We've been invited to a framework tender from a public agency that equips technical colleges and the state railway's repair shops. They want a floor-mounted six-axis arc-welding robot arm, and I expect about 400 a year. It has to carry 6 kg at the tool flange and reach 1,426 mm from its base axis to the wrist centre. Their cells are cramped, so it must also bring the wrist within half a metre of the base axis in front, and work back over its own shoulder. They ask for at least 150°/s on the three big axes, 200°/s at the wrist, and ±0.1 mm repeatability.

It goes on four M16 anchors on a 300 mm square that are already in the floors. The workshop hoists limit it to 200 kg. Power comes from a separate cabinet at 220 V, and the cabinet isn't your job. Expect spatter and grinding dust: IP54. It must carry its own wire on standard ISO 544 spools, 300 mm across, up to 103 wide, 20 kg full. Some shops will bolt a 5 kg wire feeder onto the arm, with a bracket on four M6 on a 46 mm square. That may come out of the 6 kg, but tell me what's left.

Students will be learning on these, so assume crashes. If the torch hits something the arm must stop, and if power goes it mustn't drop. If the control runs away, the three big axes must run into something solid. Welding current must not get into the arm. The buyers' own fitters should be able to change a motor or a belt and reset the zeros with hand tools. The tender wants a written answer to every point, so be straight about anything that's tight or untested.

The designer's answer:

**What the shoulder has to hold**

The worst case is the arm stretched level. The wrist centre is then 1,281 mm from the shoulder axis and the tool flange 1,399 mm, so the payload alone takes 6 × 9.81 × 1.399 = 82 N m. With the arm's own weight I estimate 411 N m at the shoulder (J2) and 154 N m at the elbow (J3), both to be tested. These two numbers decide most of the layout.

Repeatability decides the gears. One arc minute of free play at the shoulder moves the wrist 1,281 × 0.00029 = 0.37 mm, so ordinary gearheads are out. J1 to J3 get cycloidal reducers and J4 to J6 strain wave units.

**A plain serial arm, shoulder set forward**

A parallel rod could drive the elbow from the turret and take its motor off the arm. But I give the elbow 230° (-150 to +80°), so that it works both near the foot and well behind the shoulder, and a four-bar rod meets its dead centre within 180°. The elbow therefore has its own drive.

The shoulder stands 145 mm ahead of the base axis. The reach is 145 + 570 + √(190² + 685²) = 1,426 mm. With the shoulder on the base axis, the arm would be 145 mm longer and the payload would add 6 × 9.81 × 0.145 = 8.5 N m. The shoulder reducer is rated at 412 N m and has about 1 to spare.

For the same reason the wire spool isn't on the arm: 200 N at the elbow would cost 200 × 0.57 = 114 N m. It stands on a steel post on the turret.

**Six drives**

| Axis | Motor at the joint | Rating used | Motor speed |
|---|---|---|---|
| J1, J2 | 6.4 × 105 × 0.8 = 538 N m | 412 (reducer) | 2,960 rpm at 169°/s |
| J3 | 2.39 × 105 × 0.8 = 201 N m | 167 (reducer) | 2,960 rpm at 169°/s |
| J4 | 1.27 × 80 × 0.7 × 0.95 = 68 N m | 39 (reducer) | 3,730 rpm at 280°/s |
| J5 | 0.32 × 100 × 0.7 × 0.95 = 21 N m | 21 | 4,000 rpm at 240°/s |
| J6 | 0.32 × 50 × 0.7 × 0.95³ = 9.6 N m | 9.6 | 4,330 rpm at 520°/s |

J1 carries no gravity load and takes the same motor and reducer as J2, which saves a spare. With 6 kg at the torch seat, 262 mm from the wrist axis, J5 holds 15.4 N m plus about 3 for the wrist itself. J4 sees the same when the wrist is bent square, against 39. A load 100 mm off the tool axis asks 5.9 N m of J6.

**Keeping the wrist light**

The two 0.7 kg wrist motors could sit at the wrist axis. I put them 282 and 354 mm behind it and drive forward with toothed belts, which saves 0.7 × 9.81 × (0.282 + 0.354) = 4.4 N m at the shoulder. The forearm is an arched fork, 142 mm between the prongs and 222 over its covers. The right prong carries the J5 reducer, the left a support bearing. J6 comes in along the J5 axis and turns the corner through mitre gears. J5 therefore also turns J6's belt, and the controller has to cancel that.

J4 is hollow. A nylon sleeve, 21 mm inside at its narrow end, takes two 7 mm motor leads and the 4 mm sensor lead.

**Castings at 400 a year**

The big pieces are hollow, curved and bored in line. Weldments would need stress relief and long set-ups, and dies for pieces this size aren't justified at 400 a year. I sand-cast them with 1.3° draft and leave 2.5 mm on the machined faces. The base is grey iron. The turret and the lower arm are ductile iron, the arm hollow with 5 to 6 mm walls. From the elbow outward everything cast is A356, with elbow, forearm and wrist body brought to T6: with 1 N m spare at the shoulder, iron at over twice the density can't go there.

Flat lids, plates and gaskets are laser-cut, and shafts and the separate bearing housings are turned. The clear spool cover, a cup 324 across and 120 deep, is moulded in polycarbonate.

**Running into something solid**

On J1 a lug under the turret meets a polyurethane buffer on a steel finger at about 170°, just past the ±167° range. In a runaway the finger bends and is renewed. On J2 and J3, hard polyurethane pads on steel plates stop the arm 3° past the range. The plates share the reducers' case screws, five M8 and eight M6.

I estimate that a J2 runaway puts 22 kN on the pad. At 92.5 mm that is about 2,030 N m, too near the reducer's momentary 2,060 to count on. The five screws grip about 1,950, so the plate would slip slightly first. J3 is alike: 820 N m against 750 of grip. Every motor has a spring-applied brake for power loss.

**The torch mount**

A collision sensor sits between flange and torch, and its break contact drops the drives. A phenolic disc, six bushes and a ceramic pin insulate its adapter from the flange.

**Wire spool and feeder**

The hub is 50 mm across and leaves 104.5 mm for the spool. Hub, knob and wire guide are acetal, because the wire is live while welding. A spring drag with its own nut keeps the spool from overrunning. The elbow has a machined pad with the four M6 for the feeder. Stretched out, the feeder sits about 0.77 m from the shoulder: 5 × 0.77 / 1.40 = 2.75, so I count it as 3 kg of payload.

**Cables and sealing**

Power and signal harnesses enter at the back of the base, roll in a loop round the J1 reducer and reach a connector block in the turret. Contacts rated 40 A carry the 27 A peaks of J1 and J2. A 25 mm conduit bows out past J2 and J3. Its free lengths are 430 and 360 mm, and I estimate that the ends of travel take 415 and 350.

The sensor lead runs over the wrist from a fold between the prongs. Lids lie on rubber or foam, leads pass through sealing grommets, and J1 has a lip seal.

**Assembly and service**

The J1 reducer is bolted under the turret, both are set on the base, and six M12 go in from below before the base is anchored. Shoulder, lower arm, elbow, forearm and wrist follow outward. The wrist body is held in the fork while its reducer goes in from the right and the bevel cartridge from the left. Motors and idler slide to tension the belts. J2, J3 and J5 are zeroed with a pin, the others by lining up notches. The encoder cell is changed from outside the base.

**Check against the brief**

- **6 kg at the flange:** J2's motor holds it, 538 N m against 411. The reducer's life isn't shown, as 411 of its 412 is an estimate. At the torch seat, 144 mm further out, J2 is about 2% over the reducer's running rating, which costs life. That stays open: the life must be worked out for the buyers' duty, and J2 may need a larger reducer. J5 allows the full 6 kg up to (21 - 3.3) / 58.9 = 0.30 m from the wrist axis, so the load's centre may lie only about 38 mm beyond the torch seat.
- **With the feeder:** 3 kg left.
- **Reach:** met, 1,426 mm.
- **Close in and behind:** met. With the lower arm upright the wrist comes to 451 mm (500 allowed) in front of the base axis and 543 mm behind it.
- **Speed:** met, 169°/s on the big axes (150 asked) and at least 240 at the wrist (200 asked).
- **±0.1 mm:** to be tested. At full reach it allows 0.24 arc minutes at J1, and cycloidal reducers can have about 1 of lost motion, so theirs must be specified.
- **Under 200 kg:** 170 kg by estimate, to be weighed.
- **IP54:** to be tested.
- **220 V, anchors, spool, feeder holes:** met, with 220 V motors, four 18 mm holes on the 300 mm square, 104.5 mm for a 103 mm spool and four M6 on 46 mm.
- **Torch crash, power loss, insulation:** provided for, to be tested. J2's brake must hold 411 / 105 = 3.9 N m, which its order has yet to state. The feeder's pad isn't insulated, so its bracket must be; the buyers have yet to agree to that.
- **Stops on the big axes:** fitted, to be tested. J2 and J3 plates may slip in a full runaway and need checking after one. They need dowels, which aren't in the model yet, and the shock on all three reducers must be worked out. J4 to J6 have no hard stops.
- **Hand-tool service:** yes, with some dismantling. The spool post comes off for the J2 motor, and for the J4 motor or belt the wrist leads must first be unplugged and drawn out of the bore. The arm must be propped before the J2 or J3 motor comes out, and the wrist before the J4 or J5 motor or belt does, as the brake's hold goes with it. The J1 reducer needs the base off its anchors.
- **400 a year:** the processes suit it; not costed.

The conduit's 10 to 15 mm of spare length and the unguided sensor lead are what I'd watch first in an endurance run. Before release the conduit's take-up must be measured and the lead given a guide.

design.py (build123d, millimetres) builds the pieces and their assembly, and ends with product, the parts list, where each made piece names the folder of its shop programs. Its other words: bodies: what moves as one, the first standing still; joins: how the copies of a body hold; joints: a tree, each at 0 in the pose drawn; couples: gears, screws, belts and cables; cables: drawn only; order: each copy with the way it comes from, and how far; show: about six seconds of the product at work; stands: false if it is held, hung or bolted down; mounted: what a wall, door or bench holds; carries: the load of its use; yearly: how many are made in a year; spec: the ratings, loads, sizes and flows of such a product; drives: what moves each axis; tools: tool points with their payload. Part 1 of 5:

FILE: design.py
"""Six-axis arc-welding robot: 6 kg at the wrist, 1426 mm to the wrist centre, with spool holder and collision sensor.

Each link has its own frame: x forward, y to the robot's left, z up, the origin on the axis that carries it.
A place on a face is given by the two coordinates across the face's axis: (y, z) for "x", (x, z) for "y", (x, y) for "z".
"""

import math
from collections import namedtuple
from functools import cache

from build123d import *


# ---------------------------------------------------------------- axes and pose
SHOULDER_OFFSET, SHOULDER_HEIGHT = 145, 430
LOWER_ARM, ELBOW_OFFSET, FOREARM, FLANGE = 570, 190, 685, 118
FRONT = 270  # the arm faces -y at J1 = 0
POSE = {"J1": -63, "J2": -46, "J3": 14, "J4": 0, "J5": 63, "J6": 0}
TRAVEL = {"J1": (-167, 167), "J2": (-70, 110), "J3": (-150, 80), "J4": (-190, 190), "J5": (-105, 130), "J6": (-210, 210)}

ON_BASE = Location()
ON_TURRET = Rot(0, 0, FRONT + POSE["J1"])
ON_ARM = ON_TURRET * Pos(SHOULDER_OFFSET, 0, SHOULDER_HEIGHT) * Rot(0, POSE["J2"], 0)
ON_ELBOW = ON_ARM * Pos(0, 0, LOWER_ARM) * Rot(0, POSE["J3"], 0)
ON_FOREARM = ON_ELBOW * Pos(0, 0, ELBOW_OFFSET) * Rot(POSE["J4"], 0, 0)
ON_WRIST = ON_FOREARM * Pos(FOREARM, 0, 0) * Rot(0, POSE["J5"], 0)
ON_FLANGE = ON_WRIST * Rot(POSE["J6"], 0, 0)

CENTRE = (0, 0)
J2_AT, J3_AT, J4_AT, J5_AT = (SHOULDER_OFFSET, SHOULDER_HEIGHT), (0, LOWER_ARM), (0, ELBOW_OFFSET), (FOREARM, 0)

# ---------------------------------------------------------------- shop sizes
DRAFT = 1.3  # on walls that a pattern forms
STOCK = 2.5  # on cast faces that are machined
LEAD_IN = 0.6
FIT, SMALL_FIT, SHAFT_FIT = 0.02, 0.01, 0.005  # interference of a ball bearing's seats: m5 shafts; to 22, N6 bores and k5 shafts. All bearings have C3 play
BOND = 0.06  # play round a support bearing's outer ring: it slides in, the reducer centres it, and retaining compound sets it there
PILOT_PLAY = 0.07  # in the seats over 100, which are too wide for the boring head and are milled round
PITCH = {3: 0.5, 4: 0.7, 5: 0.8, 6: 1, 8: 1.25, 10: 1.5, 12: 1.75, 16: 2}
CLEAR = {3: 3.4, 4: 4.5, 5: 5.5, 6: 6.6, 8: 9, 10: 11, 12: 13.5, 16: 18}
CAP_HEAD = {3: (5.5, 2.5), 4: (7, 3), 5: (8.5, 4), 6: (10, 5), 8: (13, 6), 10: (16, 8), 12: (18, 10)}  # ISO 4762: head, key
CORD, GLAND = 2, 1.5  # O-ring cord, and the room that it is squeezed into
GASKET_T, GASKET_GAP = 1, 0.8  # flat rubber gaskets, free and squeezed
STRIP_WIDTH, STRIP_T, STRIP_GAP = 6, 3, 2  # foam strip on cast rims, likewise
NOTCH, NOTCH_DEPTH = 2, 3  # zero marks: a notch on each side of a joint, in line at its zero


# ---------------------------------------------------------------- drawing aids
def spot(axis, at, h):
    u, v = at
    return Vector({"x": (h, u, v), "y": (u, h, v), "z": (u, v, h)}[axis])


def seat(axis, at, h, way=1, turn=0):
    """A place on a face, its z pointing along the axis (way 1) or against it (way -1)."""
    return Plane(spot(axis, at, h), spot(axis, (1, 0), 0), spot(axis, CENTRE, way)).location * Rot(0, 0, turn)


def polar(r, angle, at=CENTRE):
    return at[0] + r * math.cos(math.radians(angle)), at[1] + r * math.sin(math.radians(angle))


def angle_of(point, at):
    return math.degrees(math.atan2(point[1] - at[1], point[0] - at[0])) % 360


def ring(pcd, count, start=0, at=CENTRE):
    return [polar(pcd / 2, start + 360 * k / count, at) for k in range(count)]


def shifted(points, at):
    return [(p[0] + at[0], p[1] + at[1], *p[2:]) for p in points]


def lean(height):
    return abs(height) * math.tan(math.radians(DRAFT))


def corners(*points, r=0):
    """An outline from corner points (u, v) or (u, v, radius), as the circles that it wraps counter-clockwise; a hollow corner has a negative radius."""
    points = [(*p, r)[:3] for p in points]
    if sum(a[0] * b[1] - a[1] * b[0] for a, b in zip(points, points[1:] + points[:1])) < 0:
        points.reverse()
    circles = []
    for before, (u, v, radius), after in zip(points[-1:] + points, points, points[1:] + points[:1]):
        a, b = Vector(u - before[0], v - before[1]).normalized(), Vector(after[0] - u, after[1] - v).normalized()
        radius = math.copysign(radius, a.cross(b).Z)
        reach = radius / (1 + a.dot(b))
        circles.append((u - (a.Y + b.Y) * reach, v + (a.X + b.X) * reach, radius))
    return circles


def oblong(u0, u1, v0, v1, r=0):
    return corners((u0, v0), (u1, v0), (u1, v1), (u0, v1), r=r)


def contour(circles, axis="z", h=0, inset=0):
    """The wire of lines and arcs that wraps the circles, moved inward by inset."""
    ways = [math.atan2(b[1] - a[1], b[0] - a[0]) - math.asin((b[2] - a[2]) / math.dist(a[:2], b[:2])) for a, b in zip(circles, circles[1:] + circles[:1])]
    arcs = []
    for (u, v, r), come, go in zip(circles, ways[-1:] + ways, ways):
        radius = math.copysign(max(math.copysign(1, r) * (r - inset), min(abs(r), 1)), r) if r else 0
        slide = (radius - r + inset) / (1 + math.cos(go - come)) if abs(radius - r + inset) > 1e-9 else 0
        u, v = u - (math.sin(come) + math.sin(go)) * slide, v + (math.cos(come) + math.cos(go)) * slide
        sweep = (go - come) % math.tau if r > 0 else -((come - go) % math.tau)
        arcs.append([spot(axis, (u + radius * math.sin(a), v - radius * math.cos(a)), h) for a in ((come, come + sweep / 2, go) if r else (come,))])
    edges = []
    for arc, following in zip(arcs, arcs[1:] + arcs[:1]):
        if len(arc) > 1:
            edges.append(Edge.make_three_point_arc(*arc))
        edges.append(Edge.make_line(arc[-1], following[0]))
    return Wire(edges)


def slab(axis, circles, h0, h1, inset=0):
    """The outline extruded from h0 to h1."""
    return Solid.extrude(Face(contour(circles, axis, h0, inset)), spot(axis, CENTRE, h1 - h0))


def drafted(axis, circles, h0, h1, inset=0):
    """The outline at h0, leaning in by the draft as far as h1."""
    return Solid.make_loft([contour(circles, axis, h0, inset), contour(circles, axis, h1, inset + lean(h1 - h0))], ruled=True)


def parted(axis, circles, parting, *ends, inset=0):
    """The outline at the parting, leaning in by the draft toward each end."""
    return Solid.make_loft([contour(circles, axis, h, inset + lean(h - parting)) for h in sorted({parting, *ends})], ruled=True)


def revolved(axis, at, *profile):
    """A section of corners (r, h) or (r, h, radius) revolved about the axis."""
    return Solid.revolve(Face(contour(corners(*profile), "y")), 360, Axis.Z).transform_shape(seat_matrix(axis, at))


def seat_matrix(axis, at):
    return Plane(seat(axis, at, 0, 1, 7)).reverse_transform


def rod(axis, at, d, h0, h1):
    return Solid.make_cylinder(d / 2, abs(h1 - h0), Plane(seat(axis, at, min(h0, h1), 1, 7)))


def boss(axis, at, d, h0, h1, edge=0):
    """A round boss that is d across at h0 and leans in by the draft."""
    return revolved(axis, at, (0, h0), (d / 2, h0), (d / 2 - lean(h1 - h0), h1, edge), (0, h1))


def footed(axis, at, d, face, top, edge, foot):
    """A boss that stands on a face, with a fillet round its foot."""
    root = face - math.copysign(4, top - face)
    return revolved(axis, at, (0, root), (d / 2 + foot + 1, root), (d / 2 + foot + 1, face - math.copysign(1, top - face)), (d / 2, face, foot), (d / 2 - lean(top - face), top, edge), (0, top))


def stepped(axis, at, start, *steps):
    """A solid of round steps (d, end) that follow each other from start."""
    starts = [start] + [end for _, end in steps]
    return revolved(axis, at, (0, start), *[(d / 2, h) for (d, end), begin in zip(steps, starts) for h in (begin, end)], (0, steps[-1][1]))


def brow(shape, axis):
    """The edges where the flanks along the axis meet another face."""
    flanks = shape.faces().filter_by(lambda f: abs(tuple(f.normal_at())["xyz".index(axis)]) < 0.5)
    return shape.edges().filter_by(lambda e: sum(e in f.edges() for f in flanks) == 1)


def level(shape, axis, h):
    """The edges that lie in a plane across the axis."""
    k = "xyz".index(axis)
    return [e for e in shape.edges() if all(abs(tuple(e @ t)[k] - h) < 1e-3 for t in (0, 0.4, 1))]


# ---------------------------------------------------------------- machined features; "top" is the side that the tool comes from
Facing = namedtuple("Facing", "name axis outline floor top")
Recess = namedtuple("Recess", "name axis at d floor top fit mouth behind island", defaults=(False, None, False, 0))  # mouth: where its lead-in lies; behind: back-faced through a bore so wide; island: what stays in its middle
Slot = namedtuple("Slot", "name axis ends width floor top ball", defaults=(False,))  # ball: its floor is round
Holes = namedtuple("Holes", "name axis points d top bottom tap flat ream jig pitch", defaults=(None, False, False, False, None))  # tap: where the full thread ends


def tapped(name, axis, points, m, top, depth, way=1, through=False, spare=3, **more):
    """Threads from a face that looks along way; a blind one is drilled deeper by the spare pitches."""
    pitch = more.get("pitch") or PITCH[m]
    return Holes(name, axis, points, m, top, top - way * (depth + (1 if through else spare * pitch)), top - way * (depth + (1 if through else 0)), **more)


def zero_mark(joint, axis, at, r, angle, face, way=1):
    """A notch through the rim, of radius r, of a face that looks along way."""
    return Slot(f"{joint} zero mark", axis, [polar(r + NOTCH, angle, at), polar(r - NOTCH / 2, angle, at)], NOTCH, face - way * NOTCH_DEPTH, face + way * 0.5)


def tap_drill(holes):
    return round(holes.d - (holes.pitch or PITCH[holes.d]) + 0.001, 1)


def removed(cut):
    """What a feature takes away."""
    if isinstance(cut, Facing):
        return [slab(cut.axis, cut.outline, cut.floor, cut.top)]
    if isinstance(cut, Slot) and cut.ball:
        start, end = [spot(cut.axis, at, cut.floor + math.copysign(cut.width / 2, cut.top - cut.floor)) for at in cut.ends]
        return [Solid.make_cylinder(cut.width / 2, (end - start).length, Plane(start, z_dir=end - start))]
    if isinstance(cut, Slot):
        return [slab(cut.axis, [(*at, cut.width / 2) for at in cut.ends], cut.floor, cut.top)]
    if isinstance(cut, Recess):
        r, way = cut.d / 2, math.copysign(1, cut.top - cut.floor)
        wall = [(r, cut.top)] if cut.mouth is None else [(r, cut.mouth - way * LEAD_IN), (r + 2 * LEAD_IN, cut.mouth + way * LEAD_IN)]
        return [revolved(cut.axis, cut.at, (cut.island / 2, cut.floor), (r, cut.floor), *wall, (cut.island / 2, wall[-1][1]))]
    way = math.copysign(1, cut.top - cut.bottom)
    r, mouth = (cut.d if cut.tap is None else tap_drill(cut)) / 2, cut.top + way * 0.5
    thread = [] if cut.tap is None else [(r, cut.tap), (cut.d / 2, cut.tap)]
    wall = thread[1:] if cut.tap == cut.bottom else [(r, cut.bottom), *thread]
    point = cut.bottom - way * (0 if cut.flat else r * math.tan(math.radians(31 if cut.jig and cut.tap is None else 20)))
    return [revolved(cut.axis, at, (0, point), *wall, (cut.d / 2, mouth), (0, mouth)) for at in cut.points]


def machine(cuts):
    """Cuts the features from the part that is being built."""
    add([solid for cut in cuts for solid in removed(cut)], mode=Mode.SUBTRACT)


Cycloid = namedtuple("Cycloid", "od pilot pilot_length flange body out out_d pcd m out_pcd out_m out_step sleeve pinion")
RV40 = Cycloid(190, 160, 22, 24, 46, 49, 135, 175, 8, 100, 12, 30, 36, 26)
RV20 = Cycloid(145, 124, 18, 20, 41, 44, 105, 135, 6, 70, 10, 36, 30, 20)
Servo = namedtuple("Servo", "frame flange pilot pilot_length pcd m shaft shaft_length key stator brake length seat")
SERVO130 = Servo(130, 14, 110, 6, 145, 8, 22, 55, 6, 98, 142, 172, 172)
SERVO80 = Servo(80, 8, 70, 3, 90, 6, 19, 35, 6, 70, 104, 125, 111)
SERVO60 = Servo(60, 7, 50, 3, 70, 5, 14, 30, 5, 77, 110, 123, 86)
SERVO40 = Servo(40, 5, 30, 2.5, 46, 4, 8, 25, 3, 58, 98, 110, 56)
SPIGOT = 2  # how deep a reducer's output sits in the link that it is bolted to
CASE_THREAD = 18  # for a reducer's case screws
OUTPUT_O_RING = 48  # it seals the reducer's open centre against that link, inside the screws


def case_holes(rv, at=CENTRE):
    return ring(rv.pcd, 16, 11.25, at)


def output_holes(rv, at=CENTRE):
    return [polar(rv.out_pcd / 2, side + k * rv.out_step, at) for side in (0, 180) for k in (-1, 0, 1)]


def motor_holes(servo, at=CENTRE):
    return ring(servo.pcd, 4, 45, at)


def gearbox_room(axis, at, rv, servo, case, motor):
    """The cored way from a cycloidal reducer's seat to its motor's, with stock; the motor lies toward + of the axis."""
    return stepped(axis, at, case - 10, (rv.pilot - 2 * STOCK, case + rv.pilot_length - 1), (rv.out_d - 2, case + rv.pilot_length + 7), (servo.pilot - 2 * STOCK, motor + 10))


def gearbox_cuts(joint, axis, at, rv, servo, case, motor, behind):
    """Both seats are cut from the reducer's side, in line. The large motors' screws are blind; the wall at J3 is too thin for that, and its screws are set with thread sealant."""
    floor, back = case + rv.pilot_length + GLAND, behind and servo.pilot
    screws = dict(depth=13, spare=2, jig=True) if behind else dict(depth=motor - floor, through=True)
    return [
        Recess(f"{joint} case seat", axis, at, rv.od + 7, case, case - STOCK - 1),
        Recess(f"{joint} case pilot", axis, at, rv.pilot + PILOT_PLAY, floor, case - 1, True, case),
        Recess(f"{joint} motor pilot", axis, at, servo.pilot + PILOT_PLAY * (servo.pilot > 100), motor + STOCK + 1, floor, True),
        tapped(f"{joint} case screws", axis, case_holes(rv, at), rv.m, case, CASE_THREAD, -1),
        Recess(f"{joint} motor seat", axis, at, servo.seat, motor, motor + STOCK + 1.5, behind=back),
        Recess(f"{joint} motor O-ring step", axis, at, servo.pilot + 2 * CORD + GLAND, motor - GLAND, motor + 2.5, behind=back),
        tapped(f"{joint} motor screws", axis, motor_holes(servo, at), servo.m, motor, **screws),
    ]


def output_cuts(joint, axis, at, rv, out):
    """The seat of a cycloidal reducer's output, which lies toward + of the axis."""
    return [
        Recess(f"{joint} output seat", axis, at, rv.out_d + PILOT_PLAY, out, out + SPIGOT + 1, True, out + SPIGOT),
        Recess(f"{joint} output O-ring step", axis, at, OUTPUT_O_RING + 2 * CORD + 1, out - GLAND, out + 1),
    ]


Belt = namedtuple("Belt", "pitch teeth driver driven phase", defaults=(0.5,))  # round-tooth belts, 9 wide; teeth of the belt and its two pulleys, and where its first tooth stands
J4_BELT, J5_BELT, J6_MOTOR_BELT, J6_WRIST_BELT = Belt(5, 77, 25, 40), Belt(3, 223, 30, 30), Belt(3, 104, 30, 30, 0.73), Belt(3, 197, 30, 30)
BELT_WIDTH = 9


def pitch_radii(belt):
    return [teeth * belt.pitch / math.tau for teeth in (belt.driver, belt.driven)]


def span(belt):
    """The distance between the pulleys at which the belt is taut."""
    (r1, r2), a = pitch_radii(belt), 0
    for _ in range(6):
        distance = (belt.pitch * belt.teeth - r1 * (math.pi + 2 * a) - r2 * (math.pi - 2 * a)) / (2 * math.cos(a))
        a = math.asin((r1 - r2) / distance)
    return distance


# ---------------------------------------------------------------- base
BASE_D, BASE_HEIGHT, BASE_WALL, BASE_FLOOR = 314, 143, 11, 17
SOLE_RELIEF, BASE_DRAINS = (240, 5), ring(200, 4, 45)  # the drain holes also hold it on the mill
DRAIN_WAY = (38, 54)  # a groove in the sole, from the relief out under the connector plate
ANCHOR_SQUARE, FOOT = 300, 22
ANCHORS = ring(ANCHOR_SQUARE * math.sqrt(2), 4, 45)
J1_OUTPUT, J1_WEB = 34, 15  # top and underside of the web that the J1 output is bolted to
PORT_FACE, PORT_WIDTH, PORT_HEIGHT = 215, 204, 118  # connector box at the back
PORT_SCREWS = [(x, z) for x in (-92, 0, 92) for z in (10, 108)]
PORT_OPENING, BASE_EARTH, BASE_EARTH_SEAT = (-84, 84, 18, PORT_HEIGHT - 18), (74, 29), 165  # the earth boss stands in a corner of the box, facing its opening
STOP_SCREWS, STOP_SEAT = [(-50, 193), (50, 193)], PORT_HEIGHT - 2
SIDE_BOSS_Z, SIDE_BOSS_X = 86, 163  # the left one is J1's grease inlet
J1_GREASE_AT, J1_GREASE_Y = (0, 26), 85  # a tube leads from there to this port, under the reducer; the old grease leaves at the top
J1_SEAL_D, J1_SEAL_SEAT, J1_SEAL_LAND = 292, BASE_HEIGHT - 5, BASE_HEIGHT + 3.5  # dust seal between the machined rims of base and turret
J1_MARK = -60  # from the front
LOOP_RADII, LOOP_DS, CLAMP_RADIUS, BASE_CLAMP, TURRET_CLAMP = (110, 129), (14, 11), 120.3, 142, 220  # power and signal loops of J1, and the angles of their clamps
LINER_T, LINER_SCREWS = 2, [polar(CLAMP_RADIUS, a) for a in (-5, 70)]


@cache
def base_casting():
    r, anchor = BASE_D / 2, math.hypot(*ANCHORS[0])
    plan, drum = [(100, -78, 0), (anchor, 0, 29), (100, 78, 0)], [(0, -STOCK), (r + 1, -STOCK), (r - 4, 131, 3), (r - 6.5, 133), (r - 6.9, BASE_HEIGHT + STOCK), (0, BASE_HEIGHT + STOCK)]
    with BuildPart() as foot:
        add(drafted("z", plan, -STOCK, 90, -1))
        add(slab("y", corners((60, -10), (260, -10), (260, FOOT + 2), (anchor, FOOT + 2, 30), (110, 74), (60, 74)), -150, 150), mode=Mode.INTERSECT)
        fillet([e for e in brow(foot.part, "z") if e.center().Z > FOOT and e.center().X > 110], 4)
    with BuildPart() as pocket:  # it leaves a rib at each side of a foot
        add(drafted("z", [(100, -70, 0), (anchor + 14, 0, 17.5), (100, 70, 0)], 90, FOOT + 2.5))
        add(revolved("z", CENTRE, *drum).rotate(Axis.Z, 180), mode=Mode.SUBTRACT)
        fillet(level(pocket.part, "z", FOOT + 2.5), 3)
    with BuildPart() as base:
        add(revolved("z", CENTRE, *drum))
        with PolarLocations(0, 4, 45):
            add(foot.part)
        fillet([e for e in base.edges(Select.NEW) if e.center().Z > 0], 6)
        with PolarLocations(0, 4, 45):
            add(pocket.part, mode=Mode.SUBTRACT)
        add(boss("z", CENTRE, BASE_D + 13, -STOCK, 20, 3))
        add(drafted("z", oblong(-172, 172, -13, 13, 4), -STOCK, 19))  # datum pads
        add(drafted("z", oblong(-13, 13, -172, 0, 4), -STOCK, 19.5))
        add(drafted("z", oblong(-PORT_WIDTH / 2 - 1, PORT_WIDTH / 2 + 1, 60, PORT_FACE - GASKET_GAP + STOCK + 1.5, 4), -STOCK, PORT_HEIGHT))
        add(revolved("x", (0, SIDE_BOSS_Z), (0, -SIDE_BOSS_X), (15, -SIDE_BOSS_X, 3), (17, 0), (15, SIDE_BOSS_X, 3), (0, SIDE_BOSS_X)))
        add(revolved("z", CENTRE, (0, J1_OUTPUT + SPIGOT + STOCK), (73, J1_OUTPUT + SPIGOT + STOCK), (76, BASE_FLOOR, 8), (r - BASE_WALL - 2, BASE_FLOOR, 8),
                     (r - BASE_WALL - 4, BASE_HEIGHT + STOCK + 1), (0, BASE_HEIGHT + STOCK + 1)), mode=Mode.SUBTRACT)
        add(slab("y", oblong(-11, 11, BASE_FLOOR - 4, J1_OUTPUT + 0.5, 3), 70, J1_GREASE_Y))  # boss of the grease port
        add(slab("y", oblong(*PORT_OPENING, 10), 110, PORT_FACE + 10), mode=Mode.SUBTRACT)
        add(slab("y", oblong(-83, -41, 13, PORT_HEIGHT - 13, 4), PORT_FACE - 8, PORT_FACE + 10), mode=Mode.SUBTRACT)  # room for the signal socket's screws
        add(slab("y", shifted(oblong(-8, 16, -16, 8, 6), BASE_EARTH), BASE_EARTH_SEAT - 14, BASE_EARTH_SEAT + 1.5))
        add([boss("z", CENTRE, 128, -STOCK - 1, J1_WEB - STOCK, 3), boss("z", CENTRE, SOLE_RELIEF[0], -STOCK - 1, SOLE_RELIEF[1], 3)], mode=Mode.SUBTRACT)
        add(slab("y", oblong(*DRAIN_WAY, -10, SOLE_RELIEF[1] - 0.5, 3), 100, PORT_FACE + 10), mode=Mode.SUBTRACT)
    return base.part


BASE_CUTS = [
    Holes("drain holes", "z", BASE_DRAINS, 6.6, BASE_FLOOR, SOLE_RELIEF[1] - 1, jig=True),
    Facing("sole", "z", oblong(-230, 230, -230, 260), 0, -STOCK - 1),
    Holes("output screw seats", "z", output_holes(RV40), 22, J1_WEB - STOCK, J1_WEB, flat=True),
    Recess("boss top", "z", CENTRE, 156, J1_OUTPUT + SPIGOT, J1_OUTPUT + SPIGOT + STOCK + 1),
    *output_cuts("J1", "z", CENTRE, RV40, J1_OUTPUT),
    Holes("output screws", "z", output_holes(RV40), CLEAR[12], J1_WEB, J1_OUTPUT + 1),
    Holes("washer seats", "z", ANCHORS, 36, FOOT + STOCK, FOOT, flat=True),
    Holes("anchor holes", "z", ANCHORS, CLEAR[16], -0.1, FOOT + 1),
    Facing("rim", "z", oblong(-160, 160, -160, 160), BASE_HEIGHT, BASE_HEIGHT + STOCK + 1),
    Recess("dust seal seat", "z", CENTRE, J1_SEAL_D, J1_SEAL_SEAT, BASE_HEIGHT + 1, mouth=BASE_HEIGHT),
    zero_mark("J1", "z", CENTRE, 150.5, FRONT + J1_MARK, BASE_HEIGHT),
    Facing("stop seat", "z", oblong(-72, 72, 154.5, 228, 11), STOP_SEAT, PORT_HEIGHT + 1),
    tapped("stop screws", "z", STOP_SCREWS, 12, STOP_SEAT, 17, through=True),
    Holes("grease well", "z", [CENTRE], 10, J1_OUTPUT - GLAND, J1_GREASE_AT[1] - 4),
    tapped("grease port", "y", [J1_GREASE_AT], 10, J1_GREASE_Y, 9, jig=True, pitch=1),
    Holes("grease way", "y", [J1_GREASE_AT], 6, J1_GREASE_Y - 11, 3, jig=True),
    tapped("liner and clamp screws", "z", [*LINER_SCREWS, polar(CLAMP_RADIUS, BASE_CLAMP)], 4, BASE_FLOOR, 7.5, jig=True),
    Facing("connector face", "y", oblong(-120, 120, -15, 135), PORT_FACE - GASKET_GAP, PORT_FACE + STOCK + 2),
    tapped("connector plate screws", "y", PORT_SCREWS, 5, PORT_FACE - GASKET_GAP, 10),
    Facing("earth seat", "y", shifted(oblong(-20, 8.5, -9.5, 20, 8.5), BASE_EARTH), BASE_EARTH_SEAT, BASE_EARTH_SEAT + 2.5),
    tapped("earth screw", "y", [BASE_EARTH], 4, BASE_EARTH_SEAT, 8, jig=True),
    *[tapped("side plug", "x", [(0, SIDE_BOSS_Z)], 10, way * SIDE_BOSS_X, 22, way, True, jig=True, pitch=1) for way in (1, -1)],
]


def make_base():
    with BuildPart() as base:
        add(base_casting())
        machine(BASE_CUTS)
    return base.part


# ---------------------------------------------------------------- turret
J1_CASE = J1_OUTPUT + RV40.out
J1_MOTOR = J1_CASE + 44
J2_CASE, J2_MOTOR = -36, 8
RIM_Z, BARREL_D, BARREL_FACE = BASE_HEIGHT + 2, 194, 32
BOX_FLOOR, BOX_TOP, WELL_TOP = 174, 282, 305
LID_BEND = -76  # here the lid starts to rise over the J1 motor
BOX_PLAN = corners((52, 119, 4), (-68, 119, 10), (-220, 60, 6), (-220, -84, 6), (80, -84, 6), (80, 60, 4))
ROOM_PLAN = corners((73, 90), (44, 108), (-65, 108), (-209, 53), (-209, -73), (73, -73), r=8)
MOUTH_PLAN = corners((66, 86), (30, 108), (-65, 108), (-209, 53), (-209, -73), (66, -73), r=8)  # a ledge at the front carries the lid's seal
LEDGE = (WELL_TOP - STRIP_GAP - 7, WELL_TOP - STRIP_GAP)  # its underside and top
PEDESTAL_PLAN = corners((49, 120, 5), (240, 1, 4), (240, -72, 4), (49, -72, 4))
LID_SCREWS_REAR, LID_SCREWS_FRONT = [(-208, 44), (-208, -62), (-88, 99), (-88, -73.5)], [(-34, 108), (-20, -73.5), (14, 108), (40, -73.5)]
TRAY_PLAN, TRAY_TOP, HOOD_Z = oblong(-130, 20, -214, -78, 5), 212, 268
HOOD_SCREWS = [(-114, -97), (4, -97), (-112, -197)]
LID_BOSS, HOOD_BOSS = 30, 16  # heights of the screw bosses under lid and hood
HOOD_MOUTH = oblong(-120.5, 10.5, -204, -94, 4)  # a cast collar stands inside the hood and carries its seal
HOOD_UNDERCUT, HOOD_SILL, HOOD_LEDGE = oblong(-120.5, 10.5, -110, -82, 4), 184, 256  # toward the box it is cored out between a sill and a ledge, so that the wall stays even
TURRET_CLAMP_Z = 149
POST_X, POST_Y, LUG_FACE = -4, 126, 172
POST_BOLTS = [(POST_X - 9, 291), (POST_X + 9, 259)]
GROMMET_AT, GROMMET_D, CONDUIT_D = (36, 284), 20, 25
ZERO_PIN = (-23, 113)  # from J2, in line on turret and lower arm at J2 = 0
TURRET_BLOCK_SCREWS = [(-186, 34), (-124, 34)]
J2_PLUG, J2_PLUG_Z = (SHOULDER_OFFSET + 8, J2_MOTOR - 10), SHOULDER_HEIGHT + BARREL_D / 2 + 3
J1_PLUGS = [polar(73.5, a) for a in (90, 180)]  # grease outlet and vent beside the motor
TURRET_EARTH = (-92, 54)


@cache
def turret_casting():
    with BuildPart() as pedestal:
        add(drafted("z", PEDESTAL_PLAN, RIM_Z, 400))
        add(slab("y", corners((30, 150), (140, 150), (140, 198), (188, 198, 3), (222, 385), (100, 385), (80, 352), (30, 352)), -100, 140), mode=Mode.INTERSECT)
        fillet(pedestal.faces().filter_by(lambda f: f.normal_at().X > 0.9).sort_by(SortBy.AREA)[-1].edges().filter_by(lambda e: e.length > 150), 2.5)
        add(slab("x", corners((J2_CASE - STOCK, 360), (-72, 323), (-100, 323), (-100, 420), (J2_CASE - STOCK, 420)), 20, 250), mode=Mode.SUBTRACT)
        add(rod("y", J2_AT, BARREL_D + 5, -100, J2_CASE - STOCK), mode=Mode.SUBTRACT)
        add(slab("y", corners((81, 338, 3), (173, 338, 10), (189, 357), (189, 420), (78, 420)), BARREL_FACE + 1, 140), mode=Mode.SUBTRACT)
        add(slab("x", corners((-59, 208), (18, 208), (0, 346), (-24, 348), (-59, 313), r=3), 172, 250), mode=Mode.SUBTRACT)  # front pocket
        add(rod("z", CENTRE, 400, RIM_Z, 198) - rod("z", CENTRE, 294, RIM_Z, 198), mode=Mode.SUBTRACT)  # below its nose it follows the drum
    with BuildPart() as box:
        add(drafted("z", BOX_PLAN, RIM_Z, 320))
        add(slab("y", corners((-230, 166), (90, 166), *shifted([(90, WELL_TOP), (LID_BEND + 27.8, WELL_TOP), (LID_BEND + 2.3, BOX_TOP), (-230, BOX_TOP)], (0, -STRIP_GAP))), -100, 140), mode=Mode.INTERSECT)
    with BuildPart() as tray:
        add(slab("z", TRAY_PLAN, 167, TRAY_TOP))
        add(slab("x", corners((-70, 160), (-190, 160), (-214, 208), (-220, 208), (-220, 220), (-70, 220)), -140, 30), mode=Mode.INTERSECT)
    with BuildPart() as hollow:  # under the drum and inside the pedestal
        add(revolved("z", CENTRE, (0, 150), (139.5, 150), (137.5, 231, 14), (0, 231)))
        add(slab("z", oblong(-160, 160, -160, 8), 140, 240), mode=Mode.SUBTRACT)
        add(revolved("z", CENTRE, (0, RIM_Z - 1), (142.5, RIM_Z - 1), (139, 195, 22), (0, 195)))
        add([slab("z", corners((82, 96), (53, 120), (-68, 120), (-221, 61), (-221, -85), (82, -85), r=6), 165, 240), slab("z", TRAY_PLAN, 165.5, 240, -1)], mode=Mode.SUBTRACT)
        add(slab("z", corners((83, 85), (131, 55), (131, -59), (83, -59), r=8), 170, 323))
        add(slab("z", corners((120, 61), (163, 34), (163, -58), (120, -58), r=8), 208, 322))
        add(revolved("z", CENTRE, (0, 140), (99, 140), (99.5, 184), (0, 184)), mode=Mode.SUBTRACT)
    with BuildPart() as turret:
        add(revolved("z", CENTRE, (0, RIM_Z), (158.5, RIM_Z), (158, 157, 4), (149.5, 160, 3), (148, 205, 30), (0, 205)))
        add(revolved("z", CENTRE, (0, 150), (148.7, 150), (146.5, 240, 22), (0, 240)) & slab("z", oblong(-160, 160, 0, 160), 140, 250))
        add(drafted("z", oblong(-26, 26, -LUG_FACE, LUG_FACE + STOCK, 3), RIM_Z, 171))  # lifting lugs
        fillet([e for e in turret.edges(Select.NEW) if e.center().Z > RIM_Z + 1], 2.5)
        add(pedestal.part)
        fillet([e for e in turret.edges(Select.NEW) if e.center().X > 60 and e.center().Y > 60 and e.center().Z > 200], 5)
        add(box.part)
        fillet([e for e in turret.edges(Select.NEW) if e.center().X < -50 and e.center().Y > 90 and e.center().Z > 167], 5)
        add([boss("z", CENTRE, BARREL_D + 3.5, RIM_Z + 10, J1_CASE - STOCK), tray.part])
        add(slab("z", oblong(159.5, 176, -8, 8, 4), 128, 200))  # J1 stop lug
        add(slab("z", oblong(145, 165, -7.5, 7.5), RIM_Z + 2, 199))
        add(drafted("z", oblong(POST_X - 27, POST_X + 27, 100, POST_Y + STOCK + 1.5, 3), 225, WELL_TOP - STRIP_T))
        add(hollow.part, mode=Mode.SUBTRACT)
        add([slab("z", ROOM_PLAN, BOX_FLOOR, LEDGE[0]), slab("z", MOUTH_PLAN, *LEDGE), slab("z", ROOM_PLAN, LEDGE[1], 420)], mode=Mode.SUBTRACT)
        add(slab("x", corners((-94, BOX_FLOOR + 2), (-190, BOX_FLOOR + 2, 6), (-207, 210), (-207, 260), (-94, 260)), -123, 13), mode=Mode.SUBTRACT)
        add(slab("z", oblong(-126.5, 16.5, -210, -78, 4), TRAY_TOP - 8, HOOD_Z - STRIP_GAP) - slab("z", HOOD_MOUTH, TRAY_TOP - 9, HOOD_Z))
        add(slab("z", HOOD_UNDERCUT, HOOD_SILL, HOOD_LEDGE), mode=Mode.SUBTRACT)
        add(slab("y", oblong(-104, -14, HOOD_SILL, HOOD_LEDGE, 12), -99, -65), mode=Mode.SUBTRACT)  # harness window to the hood
        add(slab("z", oblong(-138, -100, -52, 24, 14), 150, 180), mode=Mode.SUBTRACT)  # harness slot from the base
        for points, top, height in ((LID_SCREWS_REAR, BOX_TOP, LID_BOSS), (LID_SCREWS_FRONT, WELL_TOP, LID_BOSS), (HOOD_SCREWS, HOOD_Z, HOOD_BOSS)):  # a pip on each boss sets the seal's squeeze
            add([stepped("z", at, top - height, (15, top - STRIP_GAP), (7, top)) for at in points])
        add(slab("z", shifted(oblong(-12, 8, -11, 8, 3), HOOD_SCREWS[2]), HOOD_Z - HOOD_BOSS, HOOD_Z - STRIP_GAP))  # the outer boss is solid with the collar's corner
        add([rod("z", at, 16, BOX_FLOOR - 2, BOX_FLOOR + 6) for at in [*TURRET_BLOCK_SCREWS, TURRET_EARTH]] + [rod("z", polar(CLAMP_RADIUS, TURRET_CLAMP), 20, TURRET_CLAMP_Z, 168)])
        add(slab("y", oblong(POST_X - 21, POST_X + 21, 244, 302, 8), 97, 112))
        add(revolved("y", J2_AT, (0, J2_CASE - STOCK), (BARREL_D / 2, J2_CASE - STOCK), (BARREL_D / 2 - 1.5, BARREL_FACE, 3), (0, BARREL_FACE)))
        add(slab("y", shifted(corners((-44, 80), (36, 88), (-3, 107, 4), (-3, 123, 3), (-44, 123, 3)), J2_AT), J2_CASE + 1, J2_CASE + 10))  # zeroing lug
        add([slab("y", [(*polar(r, a, J2_AT), 2.5) for r in (94, 102)], J2_CASE + 5, J2_CASE + 18) for a in (95, 110)])  # its two stays
        add(boss("z", J2_PLUG, 22, J2_PLUG_Z - 12, J2_PLUG_Z, 1.5))
        add([rod("y", J2_AT, 176, J2_MOTOR + STOCK, 140), gearbox_room("y", J2_AT, RV40, SERVO130, J2_CASE, J2_MOTOR)], mode=Mode.SUBTRACT)
        add([rod("z", CENTRE, 176, J1_MOTOR + STOCK, BOX_FLOOR + 0.5), gearbox_room("z", CENTRE, RV40, SERVO130, J1_CASE, J1_MOTOR)], mode=Mode.SUBTRACT)
    return turret.part


TURRET_CUTS = [
    *gearbox_cuts("J1", "z", CENTRE, RV40, SERVO130, J1_CASE, J1_MOTOR, True),
    *gearbox_cuts("J2", "y", J2_AT, RV40, SERVO130, J2_CASE, J2_MOTOR, True),
    Holes("zeroing hole", "y", shifted([ZERO_PIN], J2_AT), 8, J2_CASE + 1, J2_CASE + 11, ream=True),
    Facing("spool post seat", "y", oblong(POST_X - 38, POST_X + 38, 243, 320, 11), POST_Y, POST_Y + STOCK + 2),
    tapped("spool post bolts", "y", POST_BOLTS, 10, POST_Y, 20.5),
    Holes("grommet hole", "y", [GROMMET_AT], GROMMET_D, 118, 103, jig=True),
    Facing("lifting lug", "y", oblong(-40, 40, RIM_Z - 12, 184, 11), LUG_FACE, LUG_FACE + STOCK + 2),
    *[tapped("lifting eye screws", "y", [(-15, 157), (15, 157)], 8, way * LUG_FACE, 12, way, jig=way < 0) for way in (1, -1)],
    Holes("lifting lug pin hole", "z", [(0, LUG_FACE - 10)], 6, 171, 161, jig=True),
    tapped("lid screws, rear", "z", LID_SCREWS_REAR, 4, BOX_TOP, 10, jig=True),
    tapped("lid screws, front", "z", LID_SCREWS_FRONT, 4, WELL_TOP, 10, jig=True),
    tapped("hood screws", "z", HOOD_SCREWS, 4, HOOD_Z, 10, jig=True),
    tapped("connector block screws", "z", TURRET_BLOCK_SCREWS, 4, BOX_FLOOR + 6, 8, jig=True),
    tapped("J2 grease plug", "z", [J2_PLUG], 10, J2_PLUG_Z, 10, jig=True, pitch=1),
    Holes("J2 grease way", "z", [J2_PLUG], 5, J2_PLUG_Z - 12, SHOULDER_HEIGHT + 50, jig=True),
    tapped("J1 grease plugs", "z", J1_PLUGS, 10, J1_MOTOR, 10, jig=True, pitch=1),
    Holes("J1 grease ways", "z", J1_PLUGS, 5, J1_MOTOR - 12, J1_CASE + RV40.pilot_length, jig=True),
    tapped("earth screw", "z", [TURRET_EARTH], 4, BOX_FLOOR + 6, 8, jig=True),
    Recess("dust seal land", "z", CENTRE, J1_SEAL_D + 14, J1_SEAL_LAND, RIM_Z - 1, island=J1_SEAL_D - 20),
    zero_mark("J1", "z", CENTRE, 158, J1_MARK, RIM_Z, -1),
    tapped("harness clamp screw", "z", [polar(CLAMP_RADIUS, TURRET_CLAMP)], 4, TURRET_CLAMP_Z, 10, -1, jig=True),
    Holes("motor well drain", "x", [(0, J1_MOTOR + 2)], 6, -BARREL_D / 2 - 2, -82, jig=True),
]


def make_turret():
    with BuildPart() as turret:
        add(turret_casting())
        machine(TURRET_CUTS)
    return turret.part


# ---------------------------------------------------------------- lower arm
J3_CASE, J3_MOTOR = -30, 4
J2_OUTPUT, J3_OUTPUT = J2_CASE - RV40.out, J3_CASE - RV20.out
J2_WEB, J3_WEB = J2_OUTPUT - 18, J3_OUTPUT - 16  # where the output screws bear
ARM_PARTING, ARM_WALL = -104, 5
ARM_OUTLINE = [(0, 0, 81), (930, 320, -898), (0, LOWER_ARM, 64), (1306, 240, 1400)]
ARM_EDGE_VIEW = corners((-86, -120), (-86, 300, 2000), (-77, 500, 1500), (-77, 680), (-122, 680), (-122, 470, 1200), (-131, 240, 1500), (-139, 110, 400), (-139, -120))
ARM_POCKETS = [([(0, 0, 66), (-22, 128, 27)], J2_WEB), ([(-16, 452, 25), (0, LOWER_ARM, 51)], J3_WEB)]  # bolt pockets that open into the hollow
J3_PIN = 94  # zeroing pin, below J3
ARM_EARTH, ARM_EARTH_SEAT = (-41, 76), J2_WEB - STOCK - 2  # on a boss in the J2 pocket
ARM_CLIPS = [((-6, 132), -102), ((-2, 450), -92)]  # screw and seat of the conduit's clip in each pocket

#   J2, 75 Shore D: the drive's peak gives 11 kN and 36 MPa, a tenth off its length. A runaway (188 J) crushes it 13 mm at 22 kN: 2030 N m, of the reducer's momentary 2060. Five M8 grip 1950 N m
#   J3, 55 Shore D: the drive's peak gives 4.8 kN and 19 MPa, a fifth off its length. A runaway (46 J) crushes it 10 mm at 9.6 kN: 820 N m, of the reducer's 833. Eight M6 grip 750 N m
Stop = namedtuple("Stop", "rv at face t head reach ears screws")  # t and head: the plate's top and the screws' seats, above the face; reach and ears: radius and angles at which the pads lie tangent; screws: between these angles
OVERRUN, PAD_T, PAD_WIDTH, PAD_LENGTH, PAD_NOSE = 3, 15, 22, 35, 15  # nose: how far a pad's face stands ahead of its angle
J3_BOSS_D, J3_BOSS_ANGLES, J3_BOSS_TOP, PAD_HOLLOW = 20, (295, 250), -61, 6  # J3's pads are hollowed to fit its two bosses
J3_REACH, J3_BOSS_LEAD = 85, PAD_NOSE - PAD_HOLLOW + J3_BOSS_D / 2
J2_STOP = Stop(RV40, J2_AT, J2_CASE - RV40.flange, 24, 15, 92.5, (190, 328), (210, 310))
J3_STOP = Stop(RV20, CENTRE, J3_CASE - RV20.flange, 25, 10, J3_REACH,
               [(a + end + way * (OVERRUN + angle_of((J3_REACH, J3_BOSS_LEAD), CENTRE))) % 360 for a, end, way in zip(J3_BOSS_ANGLES, TRAVEL["J3"][::-1], (1, -1))], (25, 200))


def by_pad(angle, way, r, ahead, at=CENTRE):
    """A point beside the pad that lies at this angle: r from the axis, and ahead toward what strikes it. The first pad of a plate has way 1, the second -1."""
    return polar(ahead, angle - 90 * way, polar(r, angle, at))


J3_BOSSES = [polar(math.hypot(J3_REACH, J3_BOSS_LEAD), a, J3_AT) for a in J3_BOSS_ANGLES]
J2_DOG_RADII, J2_DOG_TOP = (81.5, 110), -70  # it passes over the reducer's screws
J2_DOG = corners(*[by_pad(a + end - way * OVERRUN, way, r, PAD_NOSE) for a, end, way in zip(J2_STOP.ears, TRAVEL["J2"], (1, -1)) for r in J2_DOG_RADII[::way]], r=1.5)

@cache
def lower_arm_casting():
    with BuildPart() as arm:
        add(parted("y", ARM_OUTLINE, ARM_PARTING, -150, -70))
        add(slab("x", ARM_EDGE_VIEW, -120, 120), mode=Mode.INTERSECT)
        fillet(brow(arm.part, "y"), 7)
        add([boss("y", CENTRE, 146, -92, J2_OUTPUT + SPIGOT + STOCK), boss("y", J3_AT, 114, -88, J3_OUTPUT + SPIGOT + STOCK)])
        add(drafted("y", J2_DOG, -88, J2_DOG_TOP, -0.2))
        add([footed("y", ZERO_PIN, 20, -86, -58, 2, 4), footed("y", (0, LOWER_ARM - J3_PIN), 24, -78.5, -66, 3, 4), boss("y", (0, LOWER_ARM - J3_PIN), 16, -70, -52, 1.5)])  # zeroing bosses
        add([boss("y", at, J3_BOSS_D + 0.7, -85, J3_BOSS_TOP, 1) for at in J3_BOSSES])
        add(slab("y", ARM_OUTLINE, -150, -70, ARM_WALL + 1) & slab("x", ARM_EDGE_VIEW, -120, 120, ARM_WALL) & slab("y", oblong(-130, 130, 96, 492), -160, -60), mode=Mode.SUBTRACT)
        add([slab("y", outline, web - STOCK, -160) for outline, web in ARM_POCKETS], mode=Mode.SUBTRACT)
        add([rod("y", at, 16, y, y + 12) for at, y in ARM_CLIPS] + [rod("y", ARM_EARTH, 13, ARM_EARTH_SEAT - 1.5, J2_WEB)])
        add([boss("y", at, 46, out + 10, out - 6, 3) for at, out in ((CENTRE, J2_OUTPUT), (J3_AT, J3_OUTPUT))], mode=Mode.SUBTRACT)  # grease rooms
    return arm.part


LOWER_ARM_CUTS = [
    *[cut for joint, at, rv, out, web in (("J2", CENTRE, RV40, J2_OUTPUT, J2_WEB), ("J3", J3_AT, RV20, J3_OUTPUT, J3_WEB)) for cut in (
        Recess(f"{joint} pad", "y", at, rv.out_d + 16, out + SPIGOT, out + SPIGOT + STOCK + 1),
        *output_cuts(joint, "y", at, rv, out),
        Holes(f"{joint} output screws", "y", output_holes(rv, at), CLEAR[rv.out_m], out, web - STOCK - 1),
        Holes(f"{joint} screw seats", "y", output_holes(rv, at), rv.out_m + 9, web - STOCK, web, flat=True))],
    *[tapped("grease outlet", "y", [at], 10, web - STOCK, out - web - 3, -1, True, jig=True, pitch=1) for at, out, web in ((CENTRE, J2_OUTPUT, J2_WEB), (J3_AT, J3_OUTPUT, J3_WEB))],
    Holes("J2 zeroing hole", "y", [ZERO_PIN], 8, -58, -76),
    Holes("J3 zeroing hole", "y", [(0, LOWER_ARM - J3_PIN)], 8, -52, -70),
    tapped("boss screw", "y", J3_BOSSES[:1], 8, J3_BOSS_TOP, 14),
    Holes("earth seat", "y", [ARM_EARTH], 16, ARM_EARTH_SEAT - 1.5, ARM_EARTH_SEAT, flat=True),
    tapped("earth screw", "y", [ARM_EARTH], 4, ARM_EARTH_SEAT, 8, -1),
    *[tapped("conduit clip screw", "y", [at], 5, y, 7.5, -1) for at, y in ARM_CLIPS],
]


def make_lower_arm():
    with BuildPart() as arm:
        add(lower_arm_casting())
        machine(LOWER_ARM_CUTS)
    return arm.part


# ---------------------------------------------------------------- elbow
TUBE_D, TUBE_FACE = 149, 220
J4_SEAT, J4_BODY, J4_FLANGE_D, J4_PCD = 200, 90, 115, 102  # hollow strain wave unit 25
BELT_FLOOR, J4_MOTOR = 68, 72
BELT_FACE = J4_MOTOR - SERVO60.shaft_length - 3  # the lid clears the motor's shaft
J4_MOTOR_AT = (span(J4_BELT), ELBOW_OFFSET)
J4_PAD, BELT_FRONT = shifted(oblong(-33, 33, -33, 33, 12), J4_MOTOR_AT), J4_MOTOR - 0.5  # the motor sits on a low pad, which the cutter faces whole
J4_BEARING = 72  # rear face of the 6810
BELT_CASE = [(0, ELBOW_OFFSET, 70), (75, ELBOW_OFFSET - 82, -40), (141, ELBOW_OFFSET - 30, 12), (141, ELBOW_OFFSET + 30, 12), (75, ELBOW_OFFSET + 82, -40)]
BELT_LID_SCREWS = [polar(62, a, J4_AT) for a in (70, 145, 215, 290)] + [(147, ELBOW_OFFSET + k * 24) for k in (1, -1)]
JUNCTION, JUNCTION_FACE, JUNCTION_FLOOR = (58, 195, 83, 146), 85, 50
JUNCTION_SCREWS = [(188, 89), (188, 140), (93, 88.5), (93, 140.5)]
JUNCTION_PAN = oblong(JUNCTION[0] + 2, JUNCTION[1] - 13, JUNCTION[2] + 4.5, JUNCTION[3] - 4.5, 6)  # the raised part of its lid
ELBOW_BLOCK = (134, 179, 96, 133)  # its plugs face backward, into the free part of the box
ELBOW_BLOCK_SCREWS, ELBOW_EARTH = [(150, 128), (172, 128)], (80, 128)
FEEDER_PAD, FEEDER_SEAT = (88, 152, -32, 32), ELBOW_OFFSET + 77  # for the wire feeder's bracket: four M6 on a 46 square
FEEDER_SCREWS = [(x, y) for x in (97, 143) for y in (-23, 23)]
J3_LEADS, REAR_LEADS, BUSH_AT, BUSH_D, BUSH_SEAT = (106, 66), (66, 112), (119, 105.5), 32, -55  # where leads and conduit enter the junction box
REAR_GROMMET_D, BUSH_SCREWS = 24, ring(44, 2)
GUSSET_X = 110  # rear edge of the gusset under the tube
J3_PLUG, J3_PLUG_X = (J3_MOTOR - 5, 0), -77  # its grease way runs in the middle of the motor's wall


def neck_hollow():
    """The cored room in the neck and behind the junction box."""
    with BuildPart() as hollow:
        add([slab("y", oblong(66, 148, 70, 150, 10), -20, 19), slab("y", oblong(67, 186, 90, 138, 9), 9, JUNCTION_FLOOR - 11.5), slab("y", oblong(74, 141, 93, 140, 8), -43, 0)])
        add(rod("x", J4_AT, TUBE_D - 3, 0, 250), mode=Mode.SUBTRACT)
    return hollow.part


@cache
def elbow_casting():
    neck = corners((40, -40), (76, -24), (146, 42, 12), (164, 92), (164, 150), (56, 150), (50, 84, 14), (-10, 80, 10), (-40, 40))
    x0, x1, z0, z1 = JUNCTION
    with BuildPart() as cheeks:
        add(parted("y", neck, 0, J3_CASE + 1, 28))
        fillet(level(cheeks.part, "y", 28), 2.5)
    with BuildPart() as elbow:
        add(revolved("x", J4_AT, (0, J4_MOTOR - 4), (TUBE_D / 2 - 2, J4_MOTOR - 4), (TUBE_D / 2 - 1, J4_MOTOR - 3), (TUBE_D / 2, J4_MOTOR + 12, 10), (TUBE_D / 2, TUBE_FACE + 5), (0, TUBE_FACE + 5)))
        add(parted("y", oblong(0, TUBE_FACE + STOCK + 1.5, 0, 300), 0, -90, 90), mode=Mode.INTERSECT)
        add(drafted("y", oblong(x0 - 2, x1 + 2, z0 - 2, z1 + 2, 7), 0, JUNCTION_FACE + STOCK))
        fillet([e for e in elbow.edges(Select.NEW) if e.center().X > 190 and e.center().Y > 1], 6)
        add(revolved("y", CENTRE, (0, J3_CASE - STOCK), (74.5, J3_CASE - STOCK), (75.4, 0), (72, 2.5), (71, 29, 3), (0, 29)))
        add(cheeks.part)
        add(drafted("y", oblong(x0 + 6, 150, z0 + 1, 160, 8), 0, -52))
        add(drafted("y", shifted(oblong(-29, 29, -19.5, 19.5, 11), BUSH_AT), -48, BUSH_SEAT - STOCK))  # pad for the conduit
        add(Solid.make_loft([contour(oblong(GUSSET_X, 145, -31, -21, 3), "z", 42), contour(oblong(GUSSET_X, 208, -60, -49, 3), "z", 146)], ruled=True))  # gusset
        add(slab("y", corners((GUSSET_X, 68), (153, 68), (162, 92), (GUSSET_X, 92)), J3_CASE - 5, J3_CASE + 2))  # its foot is solid with the neck
        add(slab("x", BELT_CASE, BELT_FACE - STOCK, BELT_FRONT))
        add(Solid.make_loft([contour(J4_PAD, "x", J4_MOTOR + h, h) for h in (-1, STOCK)], ruled=True))  # motor pad; its sloping flanks leave no square edge
        add(slab("y", oblong(x0 + 1, BELT_FRONT, z1 - 6, z1 + 6), JUNCTION_FLOOR, JUNCTION_FACE + STOCK))  # belt case and junction box are solid with each other
        add(slab("y", oblong(52, 68, 240, 277, 6), -5, 5))  # lug on the belt case
        tail = corners((-20, 50), (-62, 42, 8), (-77, 62, 8), (-77, 83, 3), (-58, 83, 3), (-54, 76, 4), (-5, 76))
        add(parted("y", tail, 0, -4, 16))
        add(slab("y", oblong(-20, 20, -J3_PIN - 12, -66, 3), J3_CASE + 1, J3_CASE + 10))  # J3 zeroing lug
        add(rod("x", J3_PLUG, 20, J3_PLUG_X, -60))
        add(slab("y", corners((72, -34), (190, 20), (190, 62), (92, 62, 10), (70, 36)), -20, 19) - rod("y", CENTRE, 149, -40, 40), mode=Mode.SUBTRACT)  # pocket between the cheeks
        add([rod("y", CENTRE, 124, J3_MOTOR + STOCK, 60), gearbox_room("y", CENTRE, RV20, SERVO80, J3_CASE, J3_MOTOR)], mode=Mode.SUBTRACT)
        add(stepped("x", J4_AT, BELT_FACE - 10, (108, BELT_FLOOR - STOCK), (58, 86), (134, 168), (J4_BODY - 2 * STOCK, J4_SEAT + STOCK), (J4_FLANGE_D - 2, TUBE_FACE + 10)), mode=Mode.SUBTRACT)
        add(parted("y", oblong(*FEEDER_PAD[:2], FEEDER_SEAT - 16, FEEDER_SEAT + STOCK, 2), 0, *FEEDER_PAD[2:]))  # it reaches into the tube, so that its threads stay blind
        add(slab("x", oblong(20, 140, ELBOW_OFFSET - 33, ELBOW_OFFSET + 33, 11), BELT_FACE - 10, BELT_FLOOR - STOCK), mode=Mode.SUBTRACT)
        add(slab("y", oblong(x0 + 8, x1 - 13, z0 + 11, z1 - 11, 5), JUNCTION_FLOOR, JUNCTION_FACE + 10), mode=Mode.SUBTRACT)
        add([slab("y", oblong(96, 142, z0 + 9, 119, 11), -42, JUNCTION_FLOOR + 1), rod("y", BUSH_AT, BUSH_D - 2 * STOCK - 1, -80, -40)], mode=Mode.SUBTRACT)  # harness passage
        add(neck_hollow(), mode=Mode.SUBTRACT)
    return elbow.part


ELBOW_CUTS = [
    *gearbox_cuts("J3", "y", CENTRE, RV20, SERVO80, J3_CASE, J3_MOTOR, False),
    Holes("zeroing hole", "y", [(0, -J3_PIN)], 8, J3_CASE + 1, J3_CASE + 11, ream=True),
    Holes("gauge holes", "y", [(-13, -J3_PIN), (13, -J3_PIN)], 4.5, J3_CASE + 1, J3_CASE + 11),
    Facing("tube face", "x", oblong(-90, 90, ELBOW_OFFSET - 90, ELBOW_OFFSET + 90), TUBE_FACE, TUBE_FACE + STOCK + 2),
    Recess("J4 flange room", "x", J4_AT, J4_FLANGE_D + 3, J4_SEAT, TUBE_FACE + 1),
    Recess("J4 unit pilot", "x", J4_AT, J4_BODY, 167, J4_SEAT + 1, True, J4_SEAT),
    tapped("J4 unit screws", "x", ring(J4_PCD, 12, 0, J4_AT), 4, J4_SEAT, 13),
    zero_mark("J4", "x", J4_AT, TUBE_D / 2, 90, TUBE_FACE),
    Facing("feeder seat", "z", oblong(FEEDER_PAD[0] - 8, FEEDER_PAD[1] + 8, FEEDER_PAD[2] - 8, FEEDER_PAD[3] + 8, 11), FEEDER_SEAT, FEEDER_SEAT + STOCK + 1),
    tapped("feeder screws", "z", FEEDER_SCREWS, 6, FEEDER_SEAT, 9),
    Facing("belt lid face", "x", oblong(-90, 170, ELBOW_OFFSET - 90, ELBOW_OFFSET + 90), BELT_FACE + GASKET_GAP, BELT_FACE - STOCK - 1),
    Facing("nut plate seat", "x", oblong(76, 142, ELBOW_OFFSET - 32, ELBOW_OFFSET + 32, 6.5), BELT_FLOOR, BELT_FACE - 1),
    Recess("shaft relief", "x", J4_AT, 76, J4_BEARING - 4, BELT_FLOOR - STOCK - 1),
    Recess("6810 seat", "x", J4_AT, 65 + BOND, J4_BEARING + 7.5, J4_BEARING - 5, True, J4_BEARING - 4),  # half a millimetre deeper than the ring: the reducer locates the shaft
    Recess("J4 motor opening", "x", J4_MOTOR_AT, SERVO60.pilot + 2, J4_MOTOR + STOCK + 1, BELT_FLOOR - 1),
    Recess("J4 motor seat", "x", J4_MOTOR_AT, SERVO60.seat, J4_MOTOR, J4_MOTOR + 4, behind=SERVO60.pilot + 2),
    Holes("J4 motor screws, loose for tensioning", "x", motor_holes(SERVO60, J4_MOTOR_AT), 7, BELT_FLOOR, J4_MOTOR + STOCK + 1),
    tapped("belt lid screws", "x", BELT_LID_SCREWS, 4, BELT_FACE + GASKET_GAP, 9, -1),
    Facing("junction face", "y", oblong(JUNCTION[0] - 14, JUNCTION[1] + 14, JUNCTION[2] - 14, JUNCTION[3] + 1.6, 11), JUNCTION_FACE - GASKET_GAP, JUNCTION_FACE + STOCK + 1),
    tapped("junction lid screws", "y", JUNCTION_SCREWS, 4, JUNCTION_FACE - GASKET_GAP, 10),
    tapped("connector block screws", "y", ELBOW_BLOCK_SCREWS, 4, JUNCTION_FLOOR, 7, jig=True),
    tapped("earth screw", "y", [ELBOW_EARTH], 4, JUNCTION_FLOOR, 7.5, jig=True),
    Facing("conduit bush seat", "y", shifted(oblong(-31, 31, -21, 21, 11), BUSH_AT), BUSH_SEAT, BUSH_SEAT - STOCK - 1),
    tapped("conduit bush screws", "y", shifted(BUSH_SCREWS, BUSH_AT), 4, BUSH_SEAT, 7.5, -1),
    Recess("conduit bush hole", "y", BUSH_AT, BUSH_D, -41, BUSH_SEAT - 1),
    Holes("J3 lead hole", "z", [J3_LEADS], GROMMET_D, JUNCTION[2] - 1, JUNCTION[2] + 12, jig=True),
    Holes("rear lead hole", "x", [REAR_LEADS], REAR_GROMMET_D, JUNCTION[0] - 1, JUNCTION[0] + 9, jig=True),
    tapped("J3 grease plug", "x", [J3_PLUG], 10, J3_PLUG_X, 10, -1, jig=True, pitch=1),
    Holes("J3 grease way", "x", [J3_PLUG], 4, J3_PLUG_X + 12, -30, jig=True),
]


def make_elbow():
    with BuildPart() as elbow:
        add(elbow_casting())
        machine(ELBOW_CUTS)
    return elbow.part


@cache
def junction_lid_casting():
    x0, x1, z0, z1 = JUNCTION
    with BuildPart() as pan:
        add(drafted("y", JUNCTION_PAN, JUNCTION_FACE, JUNCTION_FACE + 15))
        fillet(level(pan.part, "y", JUNCTION_FACE + 15), 2)
        add([boss("y", at, 10.5, JUNCTION_FACE + 16, JUNCTION_FACE - 1) for at in JUNCTION_SCREWS[2:]], mode=Mode.SUBTRACT)  # notches for the screws
    with BuildPart() as lid:
        add([drafted("y", oblong(x0, x1, z0, z1, 6), JUNCTION_FACE - 1.5, JUNCTION_FACE + 3.5), pan.part])
        add(drafted("y", JUNCTION_PAN, JUNCTION_FACE - 2, JUNCTION_FACE + 11, 4) - [rod("y", at, 18, JUNCTION_FACE - 3, JUNCTION_FACE + 12) for at in JUNCTION_SCREWS[2:]], mode=Mode.SUBTRACT)
    return lid.part


JUNCTION_LID_CUTS = [
    Facing("joint face", "y", oblong(JUNCTION[0] - 10, JUNCTION[1] + 10, JUNCTION[2] - 10, JUNCTION[3] + 10), JUNCTION_FACE, JUNCTION_FACE - 2),
    Holes("screw holes", "y", JUNCTION_SCREWS, CLEAR[4], JUNCTION_FACE, JUNCTION_FACE + 4),
]


def make_junction_lid():
    with BuildPart() as lid:
        add(junction_lid_casting())
        machine(JUNCTION_LID_CUTS)
    return lid.part


# ---------------------------------------------------------------- forearm
ROOT_FACE, ROOT_FRONT, ROOT_D = TUBE_FACE + 1.5, 252, 148
J4_OUTPUT, J4_OUT_D, J4_OUT_PCD, J4_BORE, J4_WEB = 224, 76, 57, 29, 250
ROOT_BORE, SLEEVE_SEAL = 40, (25, 42, 7)  # a lip seal in the root runs on the cable sleeve, and closes the way through J4 to its belt
SLEEVE_SEAL_FLOOR = J4_OUTPUT + SLEEVE_SEAL[2] + 1
ROOT_RELIEF = (44, 68, 243)  # the cored ring in the root's back, with a rib above and one below: its two radii and its floor
GAP, POCKET_FLOOR, COVER_FACE, COVER_TOP = 71, 76, 92, 111  # half widths
PRONG = [(251, 23, 10), (432, -47, -60), (583, -110, -78), (FOREARM, 0, 61), (635, 180, -120), (445, 39, 60), (308, 69, 30), (251, 68, 10)]
COVER_SCREWS = [(738, -10), (653, 53), (432, 92), (249, 69), (249, 21), (412, 20), (630, -34)]


def back_from(at, belt, z):
    return at[0] - math.sqrt(span(belt) ** 2 - (z - at[1]) ** 2), z


J5_MOTOR_AT, IDLER_AT = back_from(J5_AT, J5_BELT, 66), back_from(J5_AT, J6_WRIST_BELT, 58)
J6_MOTOR_AT = back_from(IDLER_AT, J6_MOTOR_BELT, 66)
PLATE_OUTLINE = corners((-38, -21), (22, -21), (42, -6), (42, 6), (22, 21), (-38, 21), r=5)
PLATE_SCREWS = [(34, 0), (-30, 12), (-30, -12)]
IDLER_SCREWS = ring(44, 2, 0) + [polar(22, 90)]
PLATE_SLIDE, IDLER_SLIDE = 3, 2  # each way, to tension the belts
J5_PLATE_SEAT = POCKET_FLOOR + 4  # a pad brings the J5 motor's shaft right through its pulley
WRIST_MOTORS = [(-1, J5_MOTOR_AT, J5_PLATE_SEAT), (1, J6_MOTOR_AT, POCKET_FLOOR)]  # side, axis and seat
J5_SEAT, J5_BODY, J5_PCD = 81, 62, 71
J5_PIN, J5_PIN_D = (-52, 12), 4  # zeroing pin through the right prong into the wrist's barrel, between the belt's runs; a plug shuts the hole once the pin is out
SUPPORT_FACE, SUPPORT_OD, SUPPORT_PCD = 83, 85, 92
FIXTURE_HOLES = [(272, 54), (530, 42), (604, 14)]  # they hold it on the mill; the two that lead outside are plugged
WEB_Z, WRIST_LEADS = 36, [(367, way * 13.5) for way in (1, -1)]  # underside of the motor room, and its lead holes
